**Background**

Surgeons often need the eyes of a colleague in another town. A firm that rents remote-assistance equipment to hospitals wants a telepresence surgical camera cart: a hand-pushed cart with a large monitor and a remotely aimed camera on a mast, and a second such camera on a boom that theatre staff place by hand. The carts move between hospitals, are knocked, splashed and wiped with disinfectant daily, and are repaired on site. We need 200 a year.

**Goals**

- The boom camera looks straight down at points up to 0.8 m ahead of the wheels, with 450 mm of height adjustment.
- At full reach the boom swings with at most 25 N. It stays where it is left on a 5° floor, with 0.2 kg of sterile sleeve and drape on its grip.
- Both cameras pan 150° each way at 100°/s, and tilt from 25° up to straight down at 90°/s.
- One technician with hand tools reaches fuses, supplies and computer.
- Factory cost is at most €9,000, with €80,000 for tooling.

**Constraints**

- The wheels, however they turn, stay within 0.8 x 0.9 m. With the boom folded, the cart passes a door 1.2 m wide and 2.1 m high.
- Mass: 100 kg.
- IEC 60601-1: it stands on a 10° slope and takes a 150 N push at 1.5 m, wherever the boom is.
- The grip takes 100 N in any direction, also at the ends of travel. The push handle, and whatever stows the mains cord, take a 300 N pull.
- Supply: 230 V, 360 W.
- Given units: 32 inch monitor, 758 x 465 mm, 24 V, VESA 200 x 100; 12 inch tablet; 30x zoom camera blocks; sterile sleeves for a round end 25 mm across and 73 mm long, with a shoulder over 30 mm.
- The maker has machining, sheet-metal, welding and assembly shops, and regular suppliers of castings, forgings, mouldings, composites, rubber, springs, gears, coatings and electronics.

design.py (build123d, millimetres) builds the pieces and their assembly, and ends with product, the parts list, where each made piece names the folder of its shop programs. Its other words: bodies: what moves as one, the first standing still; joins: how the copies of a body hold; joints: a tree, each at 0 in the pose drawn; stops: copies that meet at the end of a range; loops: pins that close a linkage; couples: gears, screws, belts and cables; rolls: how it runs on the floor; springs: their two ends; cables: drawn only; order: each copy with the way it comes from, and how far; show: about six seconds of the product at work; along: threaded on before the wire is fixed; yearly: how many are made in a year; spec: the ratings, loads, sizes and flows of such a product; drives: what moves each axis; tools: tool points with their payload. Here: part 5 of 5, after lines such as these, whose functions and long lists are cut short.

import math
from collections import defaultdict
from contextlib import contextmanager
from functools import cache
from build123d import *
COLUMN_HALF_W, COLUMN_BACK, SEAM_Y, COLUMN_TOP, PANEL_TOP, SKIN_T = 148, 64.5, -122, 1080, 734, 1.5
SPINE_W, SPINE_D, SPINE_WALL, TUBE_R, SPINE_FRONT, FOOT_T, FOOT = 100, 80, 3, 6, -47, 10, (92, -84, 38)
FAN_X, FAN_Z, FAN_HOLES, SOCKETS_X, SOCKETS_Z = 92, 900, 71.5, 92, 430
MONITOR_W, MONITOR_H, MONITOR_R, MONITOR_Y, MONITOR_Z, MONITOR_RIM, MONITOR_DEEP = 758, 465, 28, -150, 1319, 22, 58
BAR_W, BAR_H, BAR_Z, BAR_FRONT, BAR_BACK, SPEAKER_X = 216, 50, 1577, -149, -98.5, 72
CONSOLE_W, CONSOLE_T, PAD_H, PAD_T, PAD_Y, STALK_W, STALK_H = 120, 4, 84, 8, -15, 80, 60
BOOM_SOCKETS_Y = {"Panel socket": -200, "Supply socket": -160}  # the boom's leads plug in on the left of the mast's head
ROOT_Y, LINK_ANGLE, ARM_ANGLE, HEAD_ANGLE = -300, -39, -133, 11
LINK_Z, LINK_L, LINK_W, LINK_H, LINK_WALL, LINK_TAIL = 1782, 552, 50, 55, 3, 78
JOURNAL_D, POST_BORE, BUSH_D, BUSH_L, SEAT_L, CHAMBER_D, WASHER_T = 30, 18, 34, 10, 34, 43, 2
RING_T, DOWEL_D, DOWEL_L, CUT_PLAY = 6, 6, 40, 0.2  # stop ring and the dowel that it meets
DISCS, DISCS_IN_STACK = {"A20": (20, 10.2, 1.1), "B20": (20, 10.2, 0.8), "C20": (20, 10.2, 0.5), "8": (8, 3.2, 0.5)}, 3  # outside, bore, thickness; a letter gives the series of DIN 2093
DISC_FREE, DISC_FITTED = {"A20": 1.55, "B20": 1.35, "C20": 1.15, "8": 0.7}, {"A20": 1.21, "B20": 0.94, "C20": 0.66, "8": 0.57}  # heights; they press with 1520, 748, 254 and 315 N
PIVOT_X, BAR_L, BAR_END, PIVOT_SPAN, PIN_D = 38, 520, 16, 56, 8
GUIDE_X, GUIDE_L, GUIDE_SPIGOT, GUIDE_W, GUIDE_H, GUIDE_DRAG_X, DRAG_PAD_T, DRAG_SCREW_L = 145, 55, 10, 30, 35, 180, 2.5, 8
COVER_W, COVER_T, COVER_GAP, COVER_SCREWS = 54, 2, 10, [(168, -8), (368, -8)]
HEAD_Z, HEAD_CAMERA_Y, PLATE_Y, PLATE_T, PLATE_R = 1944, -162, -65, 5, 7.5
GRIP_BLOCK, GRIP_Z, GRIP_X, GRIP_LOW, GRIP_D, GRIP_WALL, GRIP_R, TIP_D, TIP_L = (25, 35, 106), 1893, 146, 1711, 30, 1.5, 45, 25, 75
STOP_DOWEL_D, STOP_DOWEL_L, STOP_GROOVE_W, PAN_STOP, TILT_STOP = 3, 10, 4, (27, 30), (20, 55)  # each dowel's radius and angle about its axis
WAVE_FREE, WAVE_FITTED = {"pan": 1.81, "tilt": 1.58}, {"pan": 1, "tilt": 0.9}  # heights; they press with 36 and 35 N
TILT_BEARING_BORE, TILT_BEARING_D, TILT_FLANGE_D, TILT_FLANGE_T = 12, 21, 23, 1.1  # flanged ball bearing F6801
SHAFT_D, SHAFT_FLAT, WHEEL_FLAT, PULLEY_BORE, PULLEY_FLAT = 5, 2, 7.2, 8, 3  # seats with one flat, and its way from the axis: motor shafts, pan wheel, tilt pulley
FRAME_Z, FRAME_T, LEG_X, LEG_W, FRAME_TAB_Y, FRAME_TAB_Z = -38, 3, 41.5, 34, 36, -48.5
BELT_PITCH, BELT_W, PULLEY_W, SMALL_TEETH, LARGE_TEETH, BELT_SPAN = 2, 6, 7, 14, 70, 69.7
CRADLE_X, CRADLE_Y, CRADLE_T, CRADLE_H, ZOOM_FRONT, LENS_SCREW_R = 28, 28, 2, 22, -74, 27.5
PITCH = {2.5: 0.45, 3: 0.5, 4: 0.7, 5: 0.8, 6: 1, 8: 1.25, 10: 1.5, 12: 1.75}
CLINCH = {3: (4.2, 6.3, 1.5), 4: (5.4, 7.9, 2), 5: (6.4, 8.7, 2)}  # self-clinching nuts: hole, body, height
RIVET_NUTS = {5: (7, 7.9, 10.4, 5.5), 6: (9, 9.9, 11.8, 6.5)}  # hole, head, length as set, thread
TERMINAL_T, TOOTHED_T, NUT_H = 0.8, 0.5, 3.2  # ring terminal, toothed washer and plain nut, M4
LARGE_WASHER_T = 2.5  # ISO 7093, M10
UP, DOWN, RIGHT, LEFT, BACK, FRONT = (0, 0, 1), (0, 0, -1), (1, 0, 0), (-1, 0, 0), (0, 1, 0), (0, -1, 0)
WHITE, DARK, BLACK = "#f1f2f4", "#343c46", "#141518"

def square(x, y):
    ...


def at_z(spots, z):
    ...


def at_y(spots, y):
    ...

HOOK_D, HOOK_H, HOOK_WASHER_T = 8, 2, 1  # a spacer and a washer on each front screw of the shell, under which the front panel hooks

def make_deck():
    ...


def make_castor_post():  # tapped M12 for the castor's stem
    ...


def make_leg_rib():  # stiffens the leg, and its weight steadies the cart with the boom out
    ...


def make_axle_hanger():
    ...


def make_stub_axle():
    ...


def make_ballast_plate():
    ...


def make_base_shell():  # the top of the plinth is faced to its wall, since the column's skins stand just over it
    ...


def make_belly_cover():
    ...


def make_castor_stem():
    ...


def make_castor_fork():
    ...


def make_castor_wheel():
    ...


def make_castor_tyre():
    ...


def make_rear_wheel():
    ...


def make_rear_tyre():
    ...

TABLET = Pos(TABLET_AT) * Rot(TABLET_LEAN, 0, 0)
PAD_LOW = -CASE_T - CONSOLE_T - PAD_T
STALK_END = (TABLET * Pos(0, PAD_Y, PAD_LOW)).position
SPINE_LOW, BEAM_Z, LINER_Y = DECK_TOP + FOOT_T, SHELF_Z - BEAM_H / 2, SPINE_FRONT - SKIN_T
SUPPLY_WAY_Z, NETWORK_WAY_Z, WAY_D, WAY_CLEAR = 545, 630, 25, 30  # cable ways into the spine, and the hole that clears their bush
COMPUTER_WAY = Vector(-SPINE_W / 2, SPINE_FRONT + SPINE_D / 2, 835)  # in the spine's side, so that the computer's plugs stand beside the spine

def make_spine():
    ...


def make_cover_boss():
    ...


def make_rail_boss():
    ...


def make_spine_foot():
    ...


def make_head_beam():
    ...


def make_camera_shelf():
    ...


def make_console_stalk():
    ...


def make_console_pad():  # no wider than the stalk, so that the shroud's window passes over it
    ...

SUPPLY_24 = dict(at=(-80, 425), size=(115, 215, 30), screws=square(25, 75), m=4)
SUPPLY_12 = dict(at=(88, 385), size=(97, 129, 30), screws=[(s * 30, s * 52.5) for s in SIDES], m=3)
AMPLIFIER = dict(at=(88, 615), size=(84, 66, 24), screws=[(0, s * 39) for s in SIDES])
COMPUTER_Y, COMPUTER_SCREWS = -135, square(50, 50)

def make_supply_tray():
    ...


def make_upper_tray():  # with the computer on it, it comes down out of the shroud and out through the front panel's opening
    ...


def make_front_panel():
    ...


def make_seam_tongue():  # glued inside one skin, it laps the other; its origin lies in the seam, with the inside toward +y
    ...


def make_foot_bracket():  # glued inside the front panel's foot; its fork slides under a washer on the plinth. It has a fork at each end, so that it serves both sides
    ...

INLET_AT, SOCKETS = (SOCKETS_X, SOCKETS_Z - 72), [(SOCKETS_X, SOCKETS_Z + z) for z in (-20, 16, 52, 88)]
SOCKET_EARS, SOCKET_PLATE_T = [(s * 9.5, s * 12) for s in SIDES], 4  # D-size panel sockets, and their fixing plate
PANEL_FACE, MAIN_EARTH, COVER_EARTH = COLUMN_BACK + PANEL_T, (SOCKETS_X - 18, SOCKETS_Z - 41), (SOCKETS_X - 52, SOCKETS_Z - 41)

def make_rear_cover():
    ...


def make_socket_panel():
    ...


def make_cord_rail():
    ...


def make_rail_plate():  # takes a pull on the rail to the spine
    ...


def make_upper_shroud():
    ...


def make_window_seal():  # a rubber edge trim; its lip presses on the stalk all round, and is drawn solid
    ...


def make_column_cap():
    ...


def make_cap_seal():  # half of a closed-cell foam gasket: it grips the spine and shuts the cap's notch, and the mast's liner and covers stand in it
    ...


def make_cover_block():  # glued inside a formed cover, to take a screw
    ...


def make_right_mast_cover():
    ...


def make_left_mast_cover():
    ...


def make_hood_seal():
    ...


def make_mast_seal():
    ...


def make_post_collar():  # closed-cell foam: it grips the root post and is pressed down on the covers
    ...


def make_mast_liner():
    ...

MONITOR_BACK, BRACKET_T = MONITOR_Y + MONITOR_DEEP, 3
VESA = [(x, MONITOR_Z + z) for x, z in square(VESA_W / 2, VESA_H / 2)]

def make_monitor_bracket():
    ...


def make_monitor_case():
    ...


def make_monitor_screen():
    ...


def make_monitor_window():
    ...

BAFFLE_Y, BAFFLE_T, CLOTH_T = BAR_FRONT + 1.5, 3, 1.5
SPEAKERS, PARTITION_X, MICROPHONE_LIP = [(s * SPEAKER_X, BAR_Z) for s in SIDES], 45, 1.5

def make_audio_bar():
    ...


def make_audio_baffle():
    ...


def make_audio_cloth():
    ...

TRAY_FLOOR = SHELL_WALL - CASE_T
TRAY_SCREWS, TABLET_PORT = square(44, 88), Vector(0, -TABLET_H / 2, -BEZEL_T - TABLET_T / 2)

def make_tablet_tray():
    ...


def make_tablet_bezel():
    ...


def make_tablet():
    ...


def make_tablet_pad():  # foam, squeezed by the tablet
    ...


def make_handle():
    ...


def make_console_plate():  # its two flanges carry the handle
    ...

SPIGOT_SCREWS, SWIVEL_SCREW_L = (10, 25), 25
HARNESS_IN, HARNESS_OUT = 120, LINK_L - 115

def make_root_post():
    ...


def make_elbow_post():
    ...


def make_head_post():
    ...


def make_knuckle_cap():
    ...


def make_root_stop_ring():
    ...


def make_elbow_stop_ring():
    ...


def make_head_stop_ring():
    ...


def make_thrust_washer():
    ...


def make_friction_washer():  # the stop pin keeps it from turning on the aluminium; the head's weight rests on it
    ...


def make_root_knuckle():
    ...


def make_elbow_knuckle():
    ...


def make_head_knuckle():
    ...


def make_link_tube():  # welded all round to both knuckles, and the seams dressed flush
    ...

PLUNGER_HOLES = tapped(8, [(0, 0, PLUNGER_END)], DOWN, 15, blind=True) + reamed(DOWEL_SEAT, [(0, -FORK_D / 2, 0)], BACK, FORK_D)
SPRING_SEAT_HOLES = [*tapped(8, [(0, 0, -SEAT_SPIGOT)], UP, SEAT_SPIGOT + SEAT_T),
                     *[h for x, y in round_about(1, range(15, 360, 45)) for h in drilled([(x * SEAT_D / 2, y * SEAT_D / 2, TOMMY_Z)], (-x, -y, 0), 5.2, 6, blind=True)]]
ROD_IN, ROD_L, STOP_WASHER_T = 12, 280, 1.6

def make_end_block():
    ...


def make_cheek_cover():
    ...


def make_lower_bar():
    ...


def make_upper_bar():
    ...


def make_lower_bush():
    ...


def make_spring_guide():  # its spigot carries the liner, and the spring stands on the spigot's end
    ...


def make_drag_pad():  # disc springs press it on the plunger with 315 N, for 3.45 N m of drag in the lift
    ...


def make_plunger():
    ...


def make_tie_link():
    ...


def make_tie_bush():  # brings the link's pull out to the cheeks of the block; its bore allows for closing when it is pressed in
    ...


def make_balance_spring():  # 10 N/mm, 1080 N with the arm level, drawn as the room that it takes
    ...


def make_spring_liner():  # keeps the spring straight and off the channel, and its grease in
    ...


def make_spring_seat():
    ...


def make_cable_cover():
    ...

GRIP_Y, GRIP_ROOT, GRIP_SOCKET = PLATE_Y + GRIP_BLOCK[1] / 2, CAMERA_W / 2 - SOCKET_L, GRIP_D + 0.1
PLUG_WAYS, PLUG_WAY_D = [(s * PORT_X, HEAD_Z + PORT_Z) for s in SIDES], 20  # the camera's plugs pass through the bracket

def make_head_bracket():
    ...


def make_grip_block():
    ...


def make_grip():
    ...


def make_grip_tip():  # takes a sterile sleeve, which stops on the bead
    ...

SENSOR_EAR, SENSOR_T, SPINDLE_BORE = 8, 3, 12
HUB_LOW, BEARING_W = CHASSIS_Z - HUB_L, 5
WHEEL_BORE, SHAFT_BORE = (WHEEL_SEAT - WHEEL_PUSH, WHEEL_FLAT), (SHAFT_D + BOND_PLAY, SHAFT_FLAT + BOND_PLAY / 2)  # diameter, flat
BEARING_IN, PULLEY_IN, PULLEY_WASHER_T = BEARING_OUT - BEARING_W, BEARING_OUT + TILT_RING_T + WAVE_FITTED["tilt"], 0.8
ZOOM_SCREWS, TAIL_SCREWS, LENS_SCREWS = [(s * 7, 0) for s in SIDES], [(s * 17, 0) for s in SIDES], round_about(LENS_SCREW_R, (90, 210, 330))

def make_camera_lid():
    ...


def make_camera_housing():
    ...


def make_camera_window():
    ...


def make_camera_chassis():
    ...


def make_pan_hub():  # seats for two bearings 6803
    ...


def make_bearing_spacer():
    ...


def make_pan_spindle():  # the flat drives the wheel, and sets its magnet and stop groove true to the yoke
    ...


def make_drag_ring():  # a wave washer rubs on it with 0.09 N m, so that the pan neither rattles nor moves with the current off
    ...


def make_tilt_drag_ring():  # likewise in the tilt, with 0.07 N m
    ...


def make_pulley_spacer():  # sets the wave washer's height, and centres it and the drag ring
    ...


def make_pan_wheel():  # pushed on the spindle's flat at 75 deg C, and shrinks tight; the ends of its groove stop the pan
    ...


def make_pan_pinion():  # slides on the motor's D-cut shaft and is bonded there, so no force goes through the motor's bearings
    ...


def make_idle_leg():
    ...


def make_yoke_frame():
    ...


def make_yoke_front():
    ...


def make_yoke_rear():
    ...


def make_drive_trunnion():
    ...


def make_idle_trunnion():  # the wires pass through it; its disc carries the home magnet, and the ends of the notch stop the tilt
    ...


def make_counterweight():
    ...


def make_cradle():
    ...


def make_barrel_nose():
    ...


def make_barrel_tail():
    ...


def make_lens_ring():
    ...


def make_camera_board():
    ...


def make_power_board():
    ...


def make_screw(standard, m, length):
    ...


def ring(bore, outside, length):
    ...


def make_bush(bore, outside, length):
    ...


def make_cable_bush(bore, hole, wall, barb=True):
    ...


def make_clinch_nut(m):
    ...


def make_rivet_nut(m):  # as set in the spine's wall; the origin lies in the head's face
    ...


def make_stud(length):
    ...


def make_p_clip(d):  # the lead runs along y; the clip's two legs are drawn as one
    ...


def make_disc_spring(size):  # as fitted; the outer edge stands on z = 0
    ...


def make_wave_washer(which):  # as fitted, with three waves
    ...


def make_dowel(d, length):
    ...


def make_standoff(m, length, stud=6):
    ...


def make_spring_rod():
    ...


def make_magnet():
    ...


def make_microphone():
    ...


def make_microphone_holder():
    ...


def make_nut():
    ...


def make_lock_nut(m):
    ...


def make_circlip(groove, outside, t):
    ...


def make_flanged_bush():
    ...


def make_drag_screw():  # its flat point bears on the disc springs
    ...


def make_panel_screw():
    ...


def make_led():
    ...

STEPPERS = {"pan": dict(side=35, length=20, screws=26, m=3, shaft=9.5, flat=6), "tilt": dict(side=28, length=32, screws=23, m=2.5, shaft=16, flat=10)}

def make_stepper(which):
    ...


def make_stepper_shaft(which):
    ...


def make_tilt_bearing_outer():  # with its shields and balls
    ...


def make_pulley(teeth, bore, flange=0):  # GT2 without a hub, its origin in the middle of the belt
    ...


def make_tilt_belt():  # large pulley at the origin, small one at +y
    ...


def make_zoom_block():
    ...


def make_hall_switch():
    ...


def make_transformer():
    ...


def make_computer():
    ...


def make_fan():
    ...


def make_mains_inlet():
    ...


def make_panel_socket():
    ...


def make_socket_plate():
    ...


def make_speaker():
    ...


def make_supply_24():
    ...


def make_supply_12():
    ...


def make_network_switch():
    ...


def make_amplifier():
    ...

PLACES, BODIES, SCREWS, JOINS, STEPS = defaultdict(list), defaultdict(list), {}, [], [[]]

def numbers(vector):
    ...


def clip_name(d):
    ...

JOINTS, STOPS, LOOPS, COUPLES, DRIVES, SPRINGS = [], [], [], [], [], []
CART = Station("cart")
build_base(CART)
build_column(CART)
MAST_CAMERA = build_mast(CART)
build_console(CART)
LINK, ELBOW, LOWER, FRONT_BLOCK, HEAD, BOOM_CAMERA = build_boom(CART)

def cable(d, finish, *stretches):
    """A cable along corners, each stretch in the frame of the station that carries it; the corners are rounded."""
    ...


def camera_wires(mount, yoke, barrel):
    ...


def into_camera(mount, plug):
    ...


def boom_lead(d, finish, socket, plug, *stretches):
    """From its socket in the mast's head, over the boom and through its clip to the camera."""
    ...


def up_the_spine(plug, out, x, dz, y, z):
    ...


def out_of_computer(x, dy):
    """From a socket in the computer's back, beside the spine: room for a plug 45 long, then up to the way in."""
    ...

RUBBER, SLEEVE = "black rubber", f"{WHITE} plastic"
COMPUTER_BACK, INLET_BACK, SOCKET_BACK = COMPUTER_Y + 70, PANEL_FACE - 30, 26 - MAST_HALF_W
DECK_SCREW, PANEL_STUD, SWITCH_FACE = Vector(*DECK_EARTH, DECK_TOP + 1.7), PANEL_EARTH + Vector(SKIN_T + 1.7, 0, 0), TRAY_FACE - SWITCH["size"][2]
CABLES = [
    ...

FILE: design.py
    cable(5, RUBBER, (CART, *up_the_spine("monitor", 36, -6, -4, -15, MONITOR_Z - 4), (-6, MONITOR_BACK, MONITOR_Z - 4))),
    cable(3, RUBBER, (CART, *out_of_computer(-62, 4), (6, COMPUTER_WAY.Y + 4, COMPUTER_WAY.Z), (12, -26, 900), (12, -26, STALK_END.Z), (3, STALK_END.Y + 22, STALK_END.Z)),
          (CART.at(TABLET), (0, PAD_Y, PAD_LOW - 4), (0, PAD_Y, TRAY_FLOOR + 1.7), (0, TABLET_PORT.Y + 10, TRAY_FLOOR + 1.7), (0, TABLET_PORT.Y - 12, TRAY_FLOOR + 1.7), TABLET_PORT + (0, -12, 0), TABLET_PORT)),
    cable(4, RUBBER, (CART, *up_the_spine("mast camera", 50, 0, 6, 0, BEAM_Z - 6), (0, -230, BEAM_Z - 6)), into_camera(MAST_CAMERA[0], "supply")),
    cable(5, RUBBER, (CART, *out_of_computer(-80, -4), (-12, COMPUTER_WAY.Y - 4, COMPUTER_WAY.Z), (6, -14, 900), (6, -14, MONITOR_Z + 4), (6, MONITOR_BACK, MONITOR_Z + 4))),
    cable(5, RUBBER, (CART, (-95, -105, 770), (-118, -105, 770), (-118, -105, 650), (-118, -105, 610), (-118, SWITCH_FACE, 610))),
    cable(4, RUBBER, (CART, (95, -125, 770), (112, -125, 770), (112, -125, 680), (100, -62, 675), (100, -62, 648))),
    *[cable(5, RUBBER, (CART, (x, PANEL_FACE - 26, z), *[(u, 18 - 12 * k, v) for u, v in ((x, z), (128, 870), (65 + 8 * k, 870), (65 + 8 * k, 770))], (65 + 8 * k, COMPUTER_BACK, 770)))
      for k, (x, z) in enumerate(SOCKETS[:0:-1])],
    cable(5, RUBBER, (CART, (SOCKETS_X, PANEL_FACE - 26, SOCKETS[0][1]), (SOCKETS_X, -18, SOCKETS[0][1]), (125, -18, 752), (75, -18, 752), (75, -18, 700), (75, -100, 700), (-100, -105, 690), (-100, -105, 610), (-100, SWITCH_FACE, 610))),
    *[cable(3, RUBBER, (CART, (AMPLIFIER["at"][0] - 42, -62, 600 + 4 * k), (20, -70, 600 + 4 * k), (-3, -72 - 4 * k, SUPPLY_WAY_Z + 3), (3 * k - 7, 8, SUPPLY_WAY_Z + 3), (3 * k - 7, 8, BAR_Z - 60),
                       (2 * k, 8, BAR_Z + 1.5 - 3 * (not k)), (2 * k, -120, BAR_Z + 1.5 - 3 * (not k)),
                       *[(k * (PARTITION_X + x), BAFFLE_Y + BAFFLE_T + y, BAR_Z) for x, y in ([(-8, 1.7), (5, 1.7), (8, 13), (16, 13)] if k else [(0, MICROPHONE_LIP + 4.5)])])) for k in (-1, 0, 1)],
    cable(5, RUBBER, (CART, (-50, SWITCH_FACE, 610), (-50, -105, 610), (-5, -105, NETWORK_WAY_Z), (-5, -40, NETWORK_WAY_Z), (-18, -22, NETWORK_WAY_Z + 14), (-16, -5, NETWORK_WAY_Z + 90), (-16, -5, BEAM_Z - 70), (-6, -15, BEAM_Z), (-6, -100, BEAM_Z), (8, -230, BEAM_Z + 2)), into_camera(MAST_CAMERA[0], "network")),
    cable(4, RUBBER, (CART, *up_the_spine("boom camera", 76, 6, 4, 18, BEAM_Z + 6), (4, -80, BEAM_Z + 6), (-14, BOOM_SOCKETS_Y["Supply socket"], BEAM_Z + 6), (SOCKET_BACK, BOOM_SOCKETS_Y["Supply socket"], BEAM_Z))),
    cable(5, RUBBER, (CART, (-70, SWITCH_FACE, 610), (-70, -125, 610), (3, -125, NETWORK_WAY_Z), (3, -36, NETWORK_WAY_Z), (24, -12, NETWORK_WAY_Z + 22), (22, 10, 900), (22, 10, BEAM_Z - 40), (7, -15, BEAM_Z - 1), (7, -80, BEAM_Z - 1),
                      (-4, BOOM_SOCKETS_Y["Panel socket"], BEAM_Z + 4), (SOCKET_BACK, BOOM_SOCKETS_Y["Panel socket"], BEAM_Z))),
    boom_lead(8, SLEEVE, "Panel socket", "network", (CART, (-112, ROOT_Y + 40, 1778), (-112, ROOT_Y - 45, 1745)),
              (LINK, (-30, -15, -28), (-28, 45, -14), (15, 52, LINK_H / 2 + 3), (HARNESS_IN - 25, 60, LINK_H / 2 + 3), (HARNESS_IN + 15, 0, LINK_H / 2 + 3), (HARNESS_OUT - 15, 0, LINK_H / 2 + 3), (HARNESS_OUT + 20, 55, LINK_H / 2 + 3), (HARNESS_OUT + 5, 50, LINK_H + 35)),
              (ELBOW, (-56, -14, -14), (-46, 46, -14), (80, 42, -12)), (LOWER, (88, 16, -BAR_END - 5), (470, 16, -BAR_END - 5), (505, -30, -BAR_END - 12)), (FRONT_BLOCK, (10, 62, -12))),

    boom_lead(4, RUBBER, "Supply socket", "supply", (CART, (-121, ROOT_Y + 40, 1770), (-119, ROOT_Y - 50, 1738)),
              (LINK, (-30, -15, -36), (-30, 47, -21), (15, 54, LINK_H / 2 - 4), (HARNESS_IN - 25, 60, LINK_H / 2 - 4), (HARNESS_IN + 15, 0, LINK_H / 2 - 4), (HARNESS_OUT - 15, 0, LINK_H / 2 - 4), (HARNESS_OUT + 26, 66, LINK_H / 2 - 4), (HARNESS_OUT - 55, 66, LINK_H + 28), (HARNESS_OUT + 25, 62, LINK_H + 32)),
              (ELBOW, (-50, -12, -5), (-39, 38, -6), (76, 35, -8)), (LOWER, (86, 9, -BAR_END - 5), (466, 9, -BAR_END - 5), (497, -30, -BAR_END - 20)), (FRONT_BLOCK, (12, 70, -20))),
    *camera_wires(*MAST_CAMERA), *camera_wires(*BOOM_CAMERA),
]


if __name__ == "__main__":
    assembly = Compound(children=[
        *[at * make_deck() for at in PLACES["Deck"]],  # Deck
        *[at * make_castor_post() for at in PLACES["Castor post"]],  # Castor post
        *[at * make_axle_hanger() for at in PLACES["Axle hanger"]],  # Axle hanger
        *[at * make_leg_rib() for at in PLACES["Leg rib"]],  # Leg rib
        *[at * make_ballast_plate() for at in PLACES["Ballast plate"]],  # Ballast plate
        *[at * ring(10.5, 30, LARGE_WASHER_T) for at in PLACES["Large washer M10"]],  # Large washer M10
        *[at * make_screw("ISO4762", 10, 35) for at in PLACES["Screw ISO4762 M10x35"]],  # Screw ISO4762 M10x35
        *[at * make_standoff(4, 8) for at in PLACES["Standoff M4x8"]],  # Standoff M4x8
        *[at * make_base_shell() for at in PLACES["Base shell"]],  # Base shell
        *[at * ring(4.3, HOOK_D, HOOK_H) for at in PLACES["Hook spacer"]],  # Hook spacer
        *[at * ring(4.3, 12, HOOK_WASHER_T) for at in PLACES["Large washer M4"]],  # Large washer M4
        *[at * make_cover_block() for at in PLACES["Cover block"]],  # Cover block
        *[at * ring(4.3, 9, TERMINAL_T) for at in PLACES["Earth terminal"]],  # Earth terminal
        *[at * ring(4.3, 8, TOOTHED_T) for at in PLACES["Toothed washer M4"]],  # Toothed washer M4
        *[at * make_screw("ISO7380", 4, 8) for at in PLACES["Screw ISO7380 M4x8"]],  # Screw ISO7380 M4x8
        *[at * make_stub_axle() for at in PLACES["Stub axle"]],  # Stub axle
        *[at * ring(8.4, 24, 2) for at in PLACES["Large washer M8"]],  # Large washer M8
        *[at * make_screw("ISO7380", 8, 20) for at in PLACES["Screw ISO7380 M8x20"]],  # Screw ISO7380 M8x20
        *[at * make_rear_wheel() for at in PLACES["Rear wheel"]],  # Rear wheel
        *[at * make_rear_tyre() for at in PLACES["Rear tyre"]],  # Rear tyre
        *[at * ring(6.4, 18, 1.6) for at in PLACES["Large washer M6"]],  # Large washer M6
        *[at * make_screw("ISO7380", 6, 12) for at in PLACES["Screw ISO7380 M6x12"]],  # Screw ISO7380 M6x12
        *[at * make_castor_stem() for at in PLACES["Castor stem"]],  # Castor stem
        *[at * make_castor_fork() for at in PLACES["Castor fork"]],  # Castor fork
        *[at * make_castor_wheel() for at in PLACES["Castor wheel"]],  # Castor wheel
        *[at * make_castor_tyre() for at in PLACES["Castor tyre"]],  # Castor tyre
        *[at * make_belly_cover() for at in PLACES["Belly cover"]],  # Belly cover
        *[at * make_screw("ISO10642", 4, 10) for at in PLACES["Screw ISO10642 M4x10"]],  # Screw ISO10642 M4x10
        *[at * make_spine_foot() for at in PLACES["Spine foot"]],  # Spine foot
        *[at * make_spine() for at in PLACES["Spine"]],  # Spine
        *[at * make_head_beam() for at in PLACES["Head beam"]],  # Head beam
        *[at * make_camera_shelf() for at in PLACES["Camera shelf"]],  # Camera shelf
        *[at * make_console_stalk() for at in PLACES["Console stalk"]],  # Console stalk
        *[at * make_console_pad() for at in PLACES["Console pad"]],  # Console pad
        *[at * make_cover_boss() for at in PLACES["Cover boss"]],  # Cover boss
        *[at * make_rail_boss() for at in PLACES["Rail boss"]],  # Rail boss
        *[at * make_rivet_nut(5) for at in PLACES["Rivet nut M5"]],  # Rivet nut M5
        *[at * make_rivet_nut(6) for at in PLACES["Rivet nut M6"]],  # Rivet nut M6
        *[at * make_cable_bush(22.6, WAY_D, SPINE_WALL) for at in PLACES["Spine bush"]],  # Spine bush
        *[at * make_screw("ISO4762", 10, 20) for at in PLACES["Screw ISO4762 M10x20"]],  # Screw ISO4762 M10x20
        *[at * make_transformer() for at in PLACES["Transformer"]],  # Transformer
        *[at * make_screw("ISO4762", 8, 80) for at in PLACES["Screw ISO4762 M8x80"]],  # Screw ISO4762 M8x80
        *[at * make_supply_tray() for at in PLACES["Supply tray"]],  # Supply tray
        *[at * make_clinch_nut(3) for at in PLACES["Clinch nut M3"]],  # Clinch nut M3
        *[at * make_stud(12) for at in PLACES["Earth stud"]],  # Earth stud
        *[at * make_stud(20) for at in PLACES["Main earth stud"]],  # Main earth stud
        *[at * make_stud(12) for at in PLACES["Clip stud"]],  # Clip stud
        *[at * make_nut() for at in PLACES["Nut M4"]],  # Nut M4
        *[at * make_p_clip(4) for at in PLACES["P-clip 4"]],  # P-clip 4
        *[at * make_p_clip(5) for at in PLACES["P-clip 5"]],  # P-clip 5
        *[at * make_p_clip(6) for at in PLACES["P-clip 6"]],  # P-clip 6
        *[at * make_lock_nut(4) for at in PLACES["Lock nut M4"]],  # Lock nut M4
        *[at * make_supply_24() for at in PLACES["Supply 24 V"]],  # Supply 24 V
        *[at * make_screw("ISO7380", 4, 6) for at in PLACES["Screw ISO7380 M4x6"]],  # Screw ISO7380 M4x6
        *[at * make_supply_12() for at in PLACES["Supply 12 V"]],  # Supply 12 V
        *[at * make_screw("ISO7380", 3, 6) for at in PLACES["Screw ISO7380 M3x6"]],  # Screw ISO7380 M3x6
        *[at * make_network_switch() for at in PLACES["Network switch"]],  # Network switch
        *[at * make_amplifier() for at in PLACES["Audio amplifier"]],  # Audio amplifier
        *[at * make_standoff(3, 10) for at in PLACES["Standoff M3x10"]],  # Standoff M3x10
        *[at * make_power_board() for at in PLACES["Power board"]],  # Power board
        *[at * make_screw("ISO7380", 5, 12) for at in PLACES["Screw ISO7380 M5x12"]],  # Screw ISO7380 M5x12
        *[at * make_upper_tray() for at in PLACES["Upper tray"]],  # Upper tray
        *[at * make_clinch_nut(5) for at in PLACES["Clinch nut M5"]],  # Clinch nut M5
        *[at * make_computer() for at in PLACES["Computer"]],  # Computer
        *[at * make_column_cap() for at in PLACES["Column cap"]],  # Column cap
        *[at * make_cap_seal() for at in PLACES["Cap seal"]],  # Cap seal
        *[at * make_upper_shroud() for at in PLACES["Upper shroud"]],  # Upper shroud
        *[at * make_window_seal() for at in PLACES["Window seal"]],  # Window seal
        *[at * make_screw("TAPPING", 2.9, 9.5) for at in PLACES["Screw TAPPING 2.9x9.5"]],  # Screw TAPPING 2.9x9.5
        *[at * make_rear_cover() for at in PLACES["Rear cover"]],  # Rear cover
        *[at * make_fan() for at in PLACES["Fan"]],  # Fan
        *[at * make_screw("ISO7380", 4, 10) for at in PLACES["Screw ISO7380 M4x10"]],  # Screw ISO7380 M4x10
        *[at * make_cord_rail() for at in PLACES["Cord rail"]],  # Cord rail
        *[at * make_rail_plate() for at in PLACES["Rail plate"]],  # Rail plate
        *[at * make_screw("ISO7380", 6, 16) for at in PLACES["Screw ISO7380 M6x16"]],  # Screw ISO7380 M6x16
        *[at * make_socket_panel() for at in PLACES["Socket panel"]],  # Socket panel
        *[at * make_mains_inlet() for at in PLACES["Mains inlet"]],  # Mains inlet
        *[at * make_panel_socket() for at in PLACES["Panel socket"]],  # Panel socket
        *[at * make_screw("ISO7380", 4, 12) for at in PLACES["Screw ISO7380 M4x12"]],  # Screw ISO7380 M4x12
        *[at * make_front_panel() for at in PLACES["Front panel"]],  # Front panel
        *[at * make_seam_tongue() for at in PLACES["Seam tongue"]],  # Seam tongue
        *[at * make_foot_bracket() for at in PLACES["Foot bracket"]],  # Foot bracket
        *[at * ring(5.3, 20, 1) for at in PLACES["Panel washer"]],  # Panel washer
        *[at * make_panel_screw() for at in PLACES["Panel screw"]],  # Panel screw
        *[at * make_camera_chassis() for at in PLACES["Camera chassis"]],  # Camera chassis
        *[at * make_dowel(STOP_DOWEL_D, STOP_DOWEL_L) for at in PLACES["Stop dowel"]],  # Stop dowel
        *[at * make_standoff(3, 12) for at in PLACES["Standoff M3x12"]],  # Standoff M3x12
        *[at * make_pan_hub() for at in PLACES["Pan hub"]],  # Pan hub
        *[at * make_screw("ISO10642", 3, 6) for at in PLACES["Screw ISO10642 M3x6"]],  # Screw ISO10642 M3x6
        *[at * make_bush(20.4, 26, BEARING_W) for at in PLACES["Pan bearing outer"]],  # Pan bearing outer
        *[at * make_bush(17, 19.9, BEARING_W) for at in PLACES["Pan bearing inner"]],  # Pan bearing inner
        *[at * make_bearing_spacer() for at in PLACES["Bearing spacer"]],  # Bearing spacer
        *[at * make_stepper("pan") for at in PLACES["Pan motor"]],  # Pan motor
        *[at * make_stepper_shaft("pan") for at in PLACES["Pan motor shaft"]],  # Pan motor shaft
        *[at * make_pan_pinion() for at in PLACES["Pan pinion"]],  # Pan pinion
        *[at * make_hall_switch() for at in PLACES["Home switch"]],  # Home switch
        *[at * make_screw("ISO7045", 2.5, 6) for at in PLACES["Screw ISO7045 M2.5x6"]],  # Screw ISO7045 M2.5x6
        *[at * make_camera_board() for at in PLACES["Camera board"]],  # Camera board
        *[at * make_camera_housing() for at in PLACES["Camera housing"]],  # Camera housing
        *[at * make_camera_window() for at in PLACES["Camera window"]],  # Camera window
        *[at * make_led() for at in PLACES["Status lamp"]],  # Status lamp
        *[at * make_yoke_frame() for at in PLACES["Yoke frame"]],  # Yoke frame
        *[at * make_idle_leg() for at in PLACES["Idle leg"]],  # Idle leg
        *[at * make_cable_bush(9.6, 12, FRAME_T) for at in PLACES["Cable bush"]],  # Cable bush
        *[at * make_pan_spindle() for at in PLACES["Pan spindle"]],  # Pan spindle
        *[at * make_wave_washer("pan") for at in PLACES["Pan wave washer"]],  # Pan wave washer
        *[at * make_wave_washer("tilt") for at in PLACES["Tilt wave washer"]],  # Tilt wave washer
        *[at * make_drag_ring() for at in PLACES["Drag ring"]],  # Drag ring
        *[at * make_cable_bush(SPINDLE_BORE - 2, SPINDLE_BORE, 34, barb=False) for at in PLACES["Spindle sleeve"]],  # Spindle sleeve
        *[at * make_stepper("tilt") for at in PLACES["Tilt motor"]],  # Tilt motor
        *[at * make_stepper_shaft("tilt") for at in PLACES["Tilt motor shaft"]],  # Tilt motor shaft
        *[at * make_pulley(SMALL_TEETH, SHAFT_BORE, 13) for at in PLACES["Motor pulley"]],  # Motor pulley
        *[at * make_bush(TILT_BEARING_BORE, 14.9, BEARING_W) for at in PLACES["Tilt bearing inner"]],  # Tilt bearing inner
        *[at * make_tilt_bearing_outer() for at in PLACES["Tilt bearing outer"]],  # Tilt bearing outer
        *[at * make_zoom_block() for at in PLACES["Zoom block"]],  # Zoom block
        *[at * make_cradle() for at in PLACES["Cradle"]],  # Cradle
        *[at * make_counterweight() for at in PLACES["Counterweight"]],  # Counterweight
        *[at * make_screw("ISO10642", 3, 16) for at in PLACES["Screw ISO10642 M3x16"]],  # Screw ISO10642 M3x16
        *[at * make_screw("ISO7045", 3, 6) for at in PLACES["Screw ISO7045 M3x6"]],  # Screw ISO7045 M3x6
        *[at * make_magnet() for at in PLACES["Home magnet"]],  # Home magnet
        *[at * make_barrel_tail() for at in PLACES["Barrel tail"]],  # Barrel tail
        *[at * make_screw("ISO7045", 3, 10) for at in PLACES["Screw ISO7045 M3x10"]],  # Screw ISO7045 M3x10
        *[at * make_barrel_nose() for at in PLACES["Barrel nose"]],  # Barrel nose
        *[at * make_lens_ring() for at in PLACES["Lens ring"]],  # Lens ring
        *[at * make_screw("ISO10642", 2.5, 14) for at in PLACES["Screw ISO10642 M2.5x14"]],  # Screw ISO10642 M2.5x14
        *[at * make_idle_trunnion() for at in PLACES["Idle trunnion"]],  # Idle trunnion
        *[at * make_drive_trunnion() for at in PLACES["Drive trunnion"]],  # Drive trunnion
        *[at * make_pulley_spacer() for at in PLACES["Pulley spacer"]],  # Pulley spacer
        *[at * make_tilt_drag_ring() for at in PLACES["Tilt drag ring"]],  # Tilt drag ring
        *[at * make_pulley(LARGE_TEETH, (PULLEY_BORE, PULLEY_FLAT)) for at in PLACES["Tilt pulley"]],  # Tilt pulley
        *[at * ring(3.7, 11, PULLEY_WASHER_T) for at in PLACES["Large washer M3.5"]],  # Large washer M3.5
        *[at * make_screw("ISO7380", 3, 35) for at in PLACES["Screw ISO7380 M3x35"]],  # Screw ISO7380 M3x35
        *[at * make_tilt_belt() for at in PLACES["Tilt belt"]],  # Tilt belt
        *[at * make_yoke_front() for at in PLACES["Yoke front"]],  # Yoke front
        *[at * make_yoke_rear() for at in PLACES["Yoke rear"]],  # Yoke rear
        *[at * make_pan_wheel() for at in PLACES["Pan wheel"]],  # Pan wheel
        *[at * make_circlip(15.2, 19.6, 1) for at in PLACES["Circlip 16"]],  # Circlip 16
        *[at * make_camera_lid() for at in PLACES["Camera lid"]],  # Camera lid
        *[at * make_clinch_nut(4) for at in PLACES["Clinch nut M4"]],  # Clinch nut M4
        *[at * make_screw("ISO10642", 3, 8) for at in PLACES["Screw ISO10642 M3x8"]],  # Screw ISO10642 M3x8
        *[at * make_screw("ISO4762", 4, 16) for at in PLACES["Screw ISO4762 M4x16"]],  # Screw ISO4762 M4x16
        *[at * make_root_post() for at in PLACES["Root post"]],  # Root post
        *[at * make_screw("ISO10642", 6, 16) for at in PLACES["Screw ISO10642 M6x16"]],  # Screw ISO10642 M6x16
        *[at * make_mast_liner() for at in PLACES["Mast liner"]],  # Mast liner
        *[at * make_p_clip(8) for at in PLACES["P-clip"]],  # P-clip
        *[at * make_left_mast_cover() for at in PLACES["Left mast cover"]],  # Left mast cover
        *[at * make_hood_seal() for at in PLACES["Hood seal"]],  # Hood seal
        *[at * make_mast_seal() for at in PLACES["Mast seal"]],  # Mast seal
        *[at * make_panel_socket() for at in PLACES["Supply socket"]],  # Supply socket
        *[at * make_screw("ISO7380", 3, 10) for at in PLACES["Screw ISO7380 M3x10"]],  # Screw ISO7380 M3x10
        *[at * make_socket_plate() for at in PLACES["Socket plate"]],  # Socket plate
        *[at * make_right_mast_cover() for at in PLACES["Right mast cover"]],  # Right mast cover
        *[at * make_post_collar() for at in PLACES["Post collar"]],  # Post collar
        *[at * make_cable_bush(9.6, 12, SKIN_T) for at in PLACES["Liner bush"]],  # Liner bush
        *[at * ring(5.3, 10, 50) for at in PLACES["Audio spacer"]],  # Audio spacer
        *[at * make_audio_bar() for at in PLACES["Audio bar"]],  # Audio bar
        *[at * make_screw("ISO4762", 5, 65) for at in PLACES["Screw ISO4762 M5x65"]],  # Screw ISO4762 M5x65
        *[at * make_audio_baffle() for at in PLACES["Audio baffle"]],  # Audio baffle
        *[at * make_speaker() for at in PLACES["Speaker"]],  # Speaker
        *[at * make_microphone() for at in PLACES["Microphone"]],  # Microphone
        *[at * make_microphone_holder() for at in PLACES["Microphone holder"]],  # Microphone holder
        *[at * make_audio_cloth() for at in PLACES["Audio cloth"]],  # Audio cloth
        *[at * make_monitor_bracket() for at in PLACES["Monitor bracket"]],  # Monitor bracket
        *[at * make_screw("ISO4762", 6, 16) for at in PLACES["Screw ISO4762 M6x16"]],  # Screw ISO4762 M6x16
        *[at * make_monitor_case() for at in PLACES["Monitor"]],  # Monitor
        *[at * make_monitor_screen() for at in PLACES["Monitor screen"]],  # Monitor screen
        *[at * make_monitor_window() for at in PLACES["Monitor window"]],  # Monitor window
        *[at * make_screw("ISO4762", 4, 12) for at in PLACES["Screw ISO4762 M4x12"]],  # Screw ISO4762 M4x12
        *[at * make_handle() for at in PLACES["Handle"]],  # Handle
        *[at * make_console_plate() for at in PLACES["Console plate"]],  # Console plate
        *[at * make_screw("ISO7380", 8, 30) for at in PLACES["Screw ISO7380 M8x30"]],  # Screw ISO7380 M8x30
        *[at * make_lock_nut(8) for at in PLACES["Lock nut M8"]],  # Lock nut M8
        *[at * make_tablet_tray() for at in PLACES["Tablet tray"]],  # Tablet tray
        *[at * make_tablet_pad() for at in PLACES["Tablet pad"]],  # Tablet pad
        *[at * make_tablet() for at in PLACES["Tablet"]],  # Tablet
        *[at * make_tablet_bezel() for at in PLACES["Tablet bezel"]],  # Tablet bezel
        *[at * make_thrust_washer() for at in PLACES["Thrust washer"]],  # Thrust washer
        *[at * make_link_tube() for at in PLACES["Link tube"]],  # Link tube
        *[at * make_cable_bush(19.6, 22, LINK_WALL) for at in PLACES["Link bush"]],  # Link bush
        *[at * make_root_knuckle() for at in PLACES["Root knuckle"]],  # Root knuckle
        *[at * make_dowel(DOWEL_D, DOWEL_L) for at in PLACES["Stop pin"]],  # Stop pin
        *[at * make_bush(JOURNAL_D, BUSH_D, BUSH_L) for at in PLACES["Swivel bush"]],  # Swivel bush
        *[at * make_elbow_knuckle() for at in PLACES["Elbow knuckle"]],  # Elbow knuckle
        *[at * make_root_stop_ring() for at in PLACES["Root stop ring"]],  # Root stop ring
        *[at * make_friction_washer() for at in PLACES["Friction washer"]],  # Friction washer
        *[at * make_disc_spring("A20") for at in PLACES["Disc spring A20"]],  # Disc spring A20
        *[at * make_disc_spring("B20") for at in PLACES["Disc spring B20"]],  # Disc spring B20
        *[at * make_disc_spring("C20") for at in PLACES["Disc spring C20"]],  # Disc spring C20
        *[at * make_disc_spring("8") for at in PLACES["Disc spring 8"]],  # Disc spring 8
        *[at * make_screw("ISO7380", 10, SWIVEL_SCREW_L) for at in PLACES["Swivel screw"]],  # Swivel screw
        *[at * make_knuckle_cap() for at in PLACES["Knuckle cap"]],  # Knuckle cap
        *[at * make_drag_screw() for at in PLACES["Drag screw"]],  # Drag screw
        *[at * make_drag_pad() for at in PLACES["Drag pad"]],  # Drag pad
        *[at * make_end_block() for at in PLACES["End block"]],  # End block
        *[at * make_elbow_post() for at in PLACES["Elbow post"]],  # Elbow post
        *[at * make_screw("ISO10642", 5, 12) for at in PLACES["Screw ISO10642 M5x12"]],  # Screw ISO10642 M5x12
        *[at * make_lower_bar() for at in PLACES["Lower bar"]],  # Lower bar
        *[at * make_lower_bush() for at in PLACES["Lower bush"]],  # Lower bush
        *[at * make_spring_guide() for at in PLACES["Spring guide"]],  # Spring guide
        *[at * make_plunger() for at in PLACES["Plunger"]],  # Plunger
        *[at * make_tie_link() for at in PLACES["Tie link"]],  # Tie link
        *[at * make_tie_bush() for at in PLACES["Tie bush"]],  # Tie bush
        *[at * make_dowel(DOWEL_D, 20) for at in PLACES["Dowel 6x20"]],  # Dowel 6x20
        *[at * make_spring_rod() for at in PLACES["Spring rod"]],  # Spring rod
        *[at * ring(8.4, 16, STOP_WASHER_T) for at in PLACES["Washer M8"]],  # Washer M8
        *[at * make_spring_liner() for at in PLACES["Spring liner"]],  # Spring liner
        *[at * make_balance_spring() for at in PLACES["Balance spring"]],  # Balance spring
        *[at * make_spring_seat() for at in PLACES["Spring seat"]],  # Spring seat
        *[at * make_dowel(PIN_D, 55) for at in PLACES["Pivot pin"]],  # Pivot pin
        *[at * make_head_post() for at in PLACES["Head post"]],  # Head post
        *[at * make_upper_bar() for at in PLACES["Upper bar"]],  # Upper bar
        *[at * make_flanged_bush() for at in PLACES["Upper bush"]],  # Upper bush
        *[at * make_cheek_cover() for at in PLACES["Cheek cover"]],  # Cheek cover
        *[at * ring(3.2, 6, COVER_GAP) for at in PLACES["Cover spacer"]],  # Cover spacer
        *[at * make_cable_cover() for at in PLACES["Cable cover"]],  # Cable cover
        *[at * make_screw("ISO7380", 3, 16) for at in PLACES["Screw ISO7380 M3x16"]],  # Screw ISO7380 M3x16
        *[at * make_elbow_stop_ring() for at in PLACES["Elbow stop ring"]],  # Elbow stop ring
        *[at * make_head_bracket() for at in PLACES["Head bracket"]],  # Head bracket
        *[at * make_grip_block() for at in PLACES["Grip block"]],  # Grip block
        *[at * make_grip() for at in PLACES["Grip"]],  # Grip
        *[at * make_grip_tip() for at in PLACES["Grip tip"]],  # Grip tip
        *[at * make_cable_bush(17.6, PLUG_WAY_D, PLATE_T) for at in PLACES["Bracket bush"]],  # Bracket bush
        *[at * make_head_knuckle() for at in PLACES["Head knuckle"]],  # Head knuckle
        *[at * make_screw("ISO10642", 5, 16) for at in PLACES["Screw ISO10642 M5x16"]],  # Screw ISO10642 M5x16
        *[at * make_head_stop_ring() for at in PLACES["Head stop ring"]],  # Head stop ring
    ])


# ---------------------------------------------------------------- product
STEEL, SHEET_STEEL, SHEET_ALUMINIUM, ALUMINIUM, EXTRUDED = "mild steel S235", "galvanised steel DX51D", "aluminium 5052-H32", "aluminium 6061-T6", "aluminium 6063-T6"
MADE = [
    (STEEL, "grey paint", "Deck", "Castor post", "Leg rib", "Axle hanger", "Ballast plate", "Spine", "Cover boss", "Rail boss", "Spine foot", "Head beam", "Camera shelf", "Console stalk", "Console pad"),
    (STEEL, f"{DARK} paint", "Monitor bracket", "Console plate"),
    (STEEL, "zinc steel", "Rail plate"),
    ("structural steel S355", "zinc steel", "Tie link"),
    ("wear steel 450 HB", "blackened steel", "Root stop ring", "Elbow stop ring", "Head stop ring"),
    (SHEET_STEEL, "zinc steel", "Supply tray", "Upper tray"),
    ("stainless steel 303", "stainless steel", "Grip tip", "Pan spindle", "Drive trunnion", "Idle trunnion"),
    ("stainless steel 420", "stainless steel", "Stub axle", "Plunger"),  # bar as sold, quenched and tempered
    ("stainless steel 420", f"{WHITE} paint", "Root post", "Elbow post", "Head post"),
    ("spring steel", "blackened steel", "Balance spring"),
    ("ABS V0", f"{WHITE} plastic", "Base shell", "Belly cover", "Upper shroud", "Left mast cover", "Right mast cover", "Cover block", "Cheek cover"),
    ("ABS V0", f"{BLACK} plastic", "Audio baffle"),
    ("PC-ABS V0", f"{WHITE} plastic", "Audio bar", "Tablet bezel", "Camera housing", "Yoke front", "Yoke rear", "Barrel nose", "Barrel tail"),
    ("PC-ABS V0", f"{DARK} plastic", "Tablet tray"),
    (SHEET_ALUMINIUM, f"{WHITE} paint", "Front panel", "Rear cover", "Column cap", "Cable cover", "Knuckle cap"),
    (SHEET_ALUMINIUM, f"{DARK} paint", "Socket panel", "Mast liner", "Head bracket", "Camera lid"),
    (SHEET_ALUMINIUM, "aluminium", "Camera chassis", "Yoke frame", "Idle leg", "Cradle", "Seam tongue", "Foot bracket"),
    (ALUMINIUM, f"{WHITE} paint", "Root knuckle", "Elbow knuckle", "End block"),
    (ALUMINIUM, f"{DARK} paint", "Head knuckle", "Grip block"),
    ("acetal (POM)", f"{BLACK} plastic", "Lens ring"),
    (ALUMINIUM, "aluminium", "Pan hub", "Bearing spacer", "Pulley spacer"),
    (EXTRUDED, f"{WHITE} paint", "Link tube", "Lower bar", "Upper bar"),
    (EXTRUDED, f"{DARK} paint", "Handle", "Cord rail"),
    ("stainless steel 304", f"{DARK} paint", "Grip"),
    ("acetal (POM)", f"{WHITE} plastic", "Pan wheel", "Spring liner"),
    ("acetal (POM)", f"{DARK} plastic", "Thrust washer", "Friction washer", "Drag ring", "Tilt drag ring"),
    ("phosphor bronze", "bronze", "Lower bush", "Tie bush", "Drag pad"),
    ("brass C360", "brass", "Spring guide", "Spring seat", "Pan pinion", "Counterweight"),
    ("acrylic", f"{BLACK} plastic", "Camera window"),
    ("foam", f"{BLACK} plastic", "Tablet pad"),
    ("foam", f"{WHITE} plastic", "Post collar", "Cap seal"),
    ("fabric", "#b4b6ba plastic", "Audio cloth"),
    ("FR4", "green plastic", "Camera board", "Power board"),
]


def thread(m, start, end, male=False):
    return {"male": male, "d": m, "pitch": PITCH[m], "from": numbers(start), "to": numbers(end)}


def sockets(m, spots, along, depth):
    return [thread(m, p, Vector(p) + Vector(along) * depth) for p in spots]


def unit(name, finish, grams, material=None, **more):
    return {"bought": name, "finish": finish, "grams": grams, **({"material": material} if material else {}), **more}


def standoff(m, length, stud=6):
    return unit(f"male-female hexagon standoff M{m} x {length}", "zinc steel", round(m * m * length / 55, 1), "steel",
                threads=[thread(m, (0, 0, 0), (0, 0, -stud), True), *sockets(m, [(0, 0, length)], DOWN, min(length - 1, 10))])


def stepper(which, name, grams):
    size = STEPPERS[which]
    return {f"{which.title()} motor": unit(name, f"{BLACK} paint", grams, threads=sockets(size["m"], at_z(square(size["screws"] / 2, size["screws"] / 2), 0), DOWN, 4)),
            f"{which.title()} motor shaft": unit(name, "steel", 5)}


CASTOR, REAR_WHEEL = "medical swivel castor 110 mm with total-lock pedal, M12 x 25 stem, 110 kg", "wheel 200 x 30 with rubber tyre, bore 15, 100 kg"
MONITOR = "32 inch 4K medical monitor 24 V 100 W, VESA 200 x 100"
BOUGHT = {
    "Castor stem": unit(CASTOR, "zinc steel", 100, "steel", threads=[thread(12, (0, 0, 0), (0, 0, 25), True)]),
    "Castor fork": unit(CASTOR, "#cfcbc4 plastic", 380, "PA6-GF30"),
    "Castor wheel": unit(CASTOR, "#dedcd8 plastic", 210, "PA6"),
    "Castor tyre": unit(CASTOR, f"{DARK} plastic", 100, "TPU"),
    "Rear wheel": unit(REAR_WHEEL, f"{WHITE} plastic", 560, "PA6"),
    "Rear tyre": unit(REAR_WHEEL, f"{DARK} plastic", 230, "TPU"),
    "Monitor": unit(MONITOR, f"{WHITE} plastic", 5600, threads=sockets(4, at_y(VESA, MONITOR_BACK), FRONT, 10)),
    "Monitor screen": unit(MONITOR, f"{BLACK} plastic", 2600, "glass"),
    "Monitor window": unit(MONITOR, f"{BLACK} plastic", 1.3, "acrylic"),
    "Tablet": unit("12 inch tablet computer, USB-C for data and 15 W charge, starts when powered", "#dfe4ea plastic", 620),
    "Computer": unit("fanless computer with video capture card and a USB-C port that charges, 24 V 85 W", f"{BLACK} paint", 2300, threads=sockets(4, at_z(COMPUTER_SCREWS, 0), UP, 8)),
    "Transformer": unit("toroidal medical isolation transformer 230 V 400 VA with thermal fuse", f"{BLACK} plastic", 4200),
    "Supply 24 V": unit("enclosed power supply 24 V 200 W 215 x 115 x 30, with terminal cover", "aluminium", 660, threads=sockets(4, at_y(SUPPLY_24["screws"], 0), FRONT, 4.5)),
    "Supply 12 V": unit("enclosed medical power supply 12 V 100 W, with terminal cover", "aluminium", 340, threads=sockets(3, at_y(SUPPLY_12["screws"], 0), FRONT, 4.5)),
    "Network switch": unit("5-port network switch 12 V 4 W", f"{BLACK} paint", 220),
    "Audio amplifier": unit("USB audio amplifier with echo canceller 12 V 10 W", f"{BLACK} paint", 140),
    "Fan": unit("axial fan 80 x 80 x 25, 12 V 2 W", f"{BLACK} plastic", 85, threads=sockets(4, at_z(square(FAN_HOLES / 2, FAN_HOLES / 2), 0), UP, 10)),
    "Mains inlet": unit("IEC C14 inlet with two-pole switch and two fuses T3.15 A 250 V", f"{BLACK} plastic", 28),
    "Panel socket": unit("D-size feed-through panel socket for video or network", f"{BLACK} plastic", 25),
    "Supply socket": unit("D-size panel socket for a locking supply plug, 12 V 5 A", f"{BLACK} plastic", 25),
    "Socket plate": unit("fixing plate for a D-size socket, with two M3 threads", f"{BLACK} plastic", 2, "PA6-GF30", threads=sockets(3, [(u, -v, 0) for u, v in SOCKET_EARS], DOWN, SOCKET_PLATE_T)),
    "Earth terminal": unit("ring terminal M4 for the earth wire", "brass", 0.35, "brass"),
    "Toothed washer M4": unit("toothed lock washer DIN 6797 A 4.3 x 8 x 0.5", "zinc steel", 0.12, "spring steel"),
    "Speaker": unit("loudspeaker 36 mm 4 ohm 3 W", f"{BLACK} plastic", 30),
    "Microphone": unit("electret microphone with leads", "aluminium", 1),
    "Microphone holder": unit("rubber holder for a 9.7 mm microphone capsule", f"{BLACK} plastic", 0.6, "rubber"),
    "Window seal": unit("EPDM edge trim with sealing lip, for a 3 mm panel, 0.35 m", f"{WHITE} plastic", 25, "rubber"),
    **{name: unit(f"self-adhesive closed-cell foam tape 3 x 1, {metres} m", f"{WHITE} plastic", grams, "foam") for name, metres, grams in (("Hood seal", 0.17, 0.1), ("Mast seal", 1, 0.4))},
    "Zoom block": unit("30x zoom camera block 12 V 5 W", f"{BLACK} plastic", 300,
                       threads=[*sockets(3, at_y(ZOOM_SCREWS + TAIL_SCREWS, CRADLE_Y), FRONT, 7), *sockets(3, [(CRADLE_X, 0, 0)], LEFT, 8), *sockets(2.5, at_y(LENS_SCREWS, ZOOM_FRONT), BACK, 5)]),
    **stepper("pan", "NEMA 14 stepper motor 35 x 20, 0.6 A 10 ohm, 0.08 N m, D-cut shaft 5", 85),
    **stepper("tilt", "NEMA 11 stepper motor 28 x 32, 0.67 A 5.6 ohm, 0.06 N m, D-cut shaft 5", 95),
    "Motor pulley": unit(f"timing pulley GT2 {SMALL_TEETH} teeth, two flanges, no hub, D-bore {SHAFT_D}", "aluminium", 1.1, "aluminium"),
    "Tilt pulley": unit(f"timing pulley GT2 {LARGE_TEETH} teeth, {PULLEY_W} wide, no hub, D-bore {PULLEY_BORE}", "aluminium", 28, "aluminium"),
    "Tilt belt": unit("timing belt GT2 228 x 6", f"{BLACK} plastic", 2, "rubber", flexible=True),
    "Home switch": unit("Hall switch 3.3 V with leads", f"{BLACK} plastic", 1),
    "Home magnet": {"bought": "MAGNET 4x2"},
    "Status lamp": {"bought": "LED 3", "finish": "green plastic"},
    **{f"Pan bearing {race}": {"bought": "BEARING 6803"} for race in ("inner", "outer")},
    **{f"Tilt bearing {race}": unit("flanged ball bearing F6801-ZZ, 12 x 21 x 5, flange 23 x 1.1", "steel", grams, "bearing steel") for race, grams in (("inner", 2.2), ("outer", 4.9))},
    "Swivel bush": unit("wrapped PTFE-lined plain bush 30 x 34 x 10", "bronze", 15, "steel"),
    "Upper bush": unit("flanged composite plain bush 8 x 10 x 5.5", "bronze", 2, "steel"),
    "Circlip 16": unit("shaft circlip DIN 471 16 x 1, groove 15.2 x 1.1", "blackened steel", 0.7, "spring steel", flexible=True),

    "Drag screw": unit(f"flat-point set screw with locking patch M10 x {DRAG_SCREW_L}", "steel", 3.5, "steel", threads=[thread(10, (0, 0, 0), (0, 0, -DRAG_SCREW_L), True)]),
    "Swivel screw": unit(f"button head screw ISO 7380 M10 x {SWIVEL_SCREW_L}, class 10.9, with locking patch", "steel", 20, "steel", threads=[thread(10, (0, 0, 0), (0, 0, -SWIVEL_SCREW_L), True)]),
    **{f"Disc spring {size}": unit(f"disc spring {'DIN 2093 ' + size[0] + ', ' if size[0] in 'ABC' else ''}{' x '.join(map(str, DISCS[size]))}, free height {DISC_FREE[size]}, {newtons} N", "blackened steel", grams, "spring steel 51CrV4",
                                   **({"flexible": True} if DISCS[size][2] <= 0.8 else {}))
       for size, newtons, grams in (("A20", 1520, 2.01), ("B20", 748, 1.46), ("C20", 254, 0.91), ("8", 315, 0.17))},
    "Pan wave washer": unit(f"wave spring washer 20 x 28 x 0.3, for 20 mm shaft, free height {WAVE_FREE['pan']}, 40 N", "steel", 0.69, "spring steel", flexible=True),
    "Tilt wave washer": unit(f"wave spring washer 15 x 22 x 0.25, for 15 mm shaft, free height {WAVE_FREE['tilt']}, 35 N", "steel", 0.39, "spring steel", flexible=True),
    "Panel screw": unit("slotted panel screw M5 x 9", "chrome", 6, "steel", threads=[thread(5, (0, 0, 0), (0, 0, -9), True)]),
    "Panel washer": unit("nylon washer 5.3 x 20 x 1", f"{BLACK} plastic", 0.3, "PA6"),
    "Spindle sleeve": unit("nylon cable bush, 12 mm hole, 34 long", f"{BLACK} plastic", 1.4, "PA6"),
    **{name: unit(f"open nylon snap bush, {hole} mm hole, {wall} mm wall", f"{colour} plastic", grams, "PA6", flexible=True)
       for name, hole, wall, colour, grams in (("Cable bush", 12, 3, BLACK, 0.3), ("Liner bush", 12, 1.5, BLACK, 0.3), ("Link bush", 22, 3, WHITE, 0.8), ("Spine bush", 25, 3, BLACK, 0.9),
                                               ("Bracket bush", PLUG_WAY_D, PLATE_T, BLACK, 0.9))},
    **{clip_name(d): unit(f"nylon P-clip {d} mm, 10 wide, M4, black", f"{BLACK} plastic", round(0.3 + d / 18, 2), "PA6") for d in (4, 5, 6, 8)},
    "Hook spacer": unit(f"round spacer M4 x {HOOK_H}, bore 4.3, outside {HOOK_D}, nylon", f"{WHITE} plastic", 0.08, "PA6"),
    "Cover spacer": unit("aluminium spacer M3 x 10", "aluminium", 0.6, "aluminium"),
    "Audio spacer": unit("aluminium spacer M5 x 50", "aluminium", 7.6, "aluminium"),
    **{f"Large washer M{m}": unit(f"large or penny washer ISO7093 M{m}, {d} x {t}", "zinc steel", grams, "steel")
       for m, d, t, grams in ((3.5, 11, PULLEY_WASHER_T, 0.53), (4, 12, HOOK_WASHER_T, 0.77), (6, 18, 1.6, 2.8), (8, 24, 2, 6.2), (10, 30, LARGE_WASHER_T, 12))},
    **{f"Standoff M{m}x{length}": standoff(m, length) for m, length in ((3, 10), (3, 12), (4, 8))},
    **{name: unit(f"hardened dowel pin {size}, steel, ISO 8734", "steel", grams, "hardened steel, 60 HRC")
       for name, size, grams in (("Stop pin", "6 m6 x 40", 8.9), ("Stop dowel", "3 m6 x 10", 0.55), ("Dowel 6x20", "6 m6 x 20", 4.4), ("Pivot pin", "8 m6 x 55", 21.7))},
    **{f"Rivet nut M{m}": unit(f"blind rivet nut M{m}, reduced head, sheet 0.5-3, steel", "zinc steel", grams, "steel", set=True,
                               threads=sockets(m, [(0, 0, -RIVET_NUTS[m][2])], UP, RIVET_NUTS[m][3])) for m, grams in ((5, 1.6), (6, 3.4))},
    "Washer M8": {"bought": "ISO7089 M8"},
    "Spring rod": {"bought": f"ROD M8x{ROD_L}"},
    **{name: {"bought": f"STUD M4x{length}"} for name, length in (("Earth stud", 12), ("Main earth stud", 20), ("Clip stud", 12))},
    "Nut M4": {"bought": "ISO4032 M4"},
    **{f"Clinch nut M{m}": {"bought": f"CLINCH M{m}"} for m in CLINCH},
    **{f"Lock nut M{m}": {"bought": f"ISO10511 M{m}"} for m in (4, 8)},
    **{name: {"bought": name.removeprefix("Screw ")} for name in SCREWS},  # those of frame, wheels, boom and cameras go in with thread locker
}
PIECES = {name: {"folder": name.lower().replace(" ", "_"), "material": material, "finish": finish} for material, finish, *names in MADE for name in names}
PIECES["Plunger"]["threads"] = sockets(8, [PLUNGER_HOLES[0]["at"]], DOWN, PLUNGER_HOLES[0]["tap_depth"])
PIECES["Spring seat"]["threads"] = sockets(8, [SPRING_SEAT_HOLES[0]["at"]], UP, SPRING_SEAT_HOLES[0]["tap_depth"])

product = {
    "name": "Telepresence surgical camera cart",
    "yearly": 200,
    "pieces": {**PIECES, **BOUGHT},
    "bodies": dict(BODIES),
    "joins": JOINS,
    "joints": JOINTS,
    "stops": STOPS,
    "loops": LOOPS,
    "couples": COUPLES,
    "springs": SPRINGS,
    "drives": DRIVES,
    "tools": [{"on": "Grip tip-1", "at": HEAD.point(GRIP_X, GRIP_Y, GRIP_LOW - TIP_L / 2), "payload_kg": 0.2}],  # sterile sleeve and drape
    "rolls": {"along": [0, -1, 0], "wheels": [["left rear wheel", "Rear tyre-1"], ["right rear wheel", "Rear tyre-2"], ["left castor wheel", "Castor tyre-1"], ["right castor wheel", "Castor tyre-2"]]},
    # Mains 230 V, 1.6 A: fused inlet, whose switch is the stop and cuts every drive -> isolation transformer 400 VA -> both supplies.
    # Earth: inlet -> the socket panel's stud -> the studs of rear cover and supply tray -> a screw in the deck -> the front panel's stud. Mast and boom carry 24 V at most.
    # 24 V, 8.3 A, from the 200 W supply through the power board's fuses, on Mini-Fit plugs: monitor 4.2 A, computer 3.5 A with the tablet's charge.
    # 12 V, 8.3 A, from the 100 W supply through the power board's fuses, on VH plugs: two cameras 2 A each at peak, each on its own fuse, network switch and amplifier 1.2 A, two fans 0.35 A.
    # The supplies' leads fit no outlet: 24 V comes in on a 2-way Mega-Fit plug (two cores of 16 AWG), 12 V on a 4-way Micro-Fit plug (four cores of 20 AWG, two a pole).
    # 3.3 V, 0.05 A, on each camera board from its regulator: controller, drivers' logic, home switches, lamp.
    # Each camera: pan motor (0.6 A a phase) on driver U2 by the pan motor lead; tilt motor (0.6 A) on driver U3 by a lead through the spindle; both in 64 microsteps, 0.005 and
    # 0.006 degrees. The Hall home switches on two inputs, each by its own lead; the zoom block's supply and serial lines and its network lines by two leads through spindle and
    # idle trunnion, on SH plugs that pass those bores. No brakes: the drag rings hold both axes with the current off, and steps are counted from home.
    # Network: the switch joins the computer, both cameras and the lowest panel socket; the other sockets go to the capture card; amplifier and tablet hang on USB.
    # The boom's two leads run outside its swivels, the network lead in the white sleeve, and have plugs at the mast's head and at the camera.
    "cables": CABLES,
    "order": STEPS[0],
    "show": [
        {"move": {"root": -40, "elbow": 60, "lift": 10, "head": -50}, "seconds": 1.6},
        {"move": {"lift": -25, "boom tilt": 45, "mast pan": 60, "mast tilt": -35}, "seconds": 1.4},
        {"move": {"boom pan": -60, "boom tilt": 20, "mast pan": -60, "head": -90}, "seconds": 1.4},
        {"move": {joint: 0 for joint in ("root", "elbow", "lift", "head", "boom pan", "boom tilt", "mast pan", "mast tilt")}, "seconds": 1.8},
    ],
    "spec": {"volts": 230, "watts": 360, "grams": 100000},
}
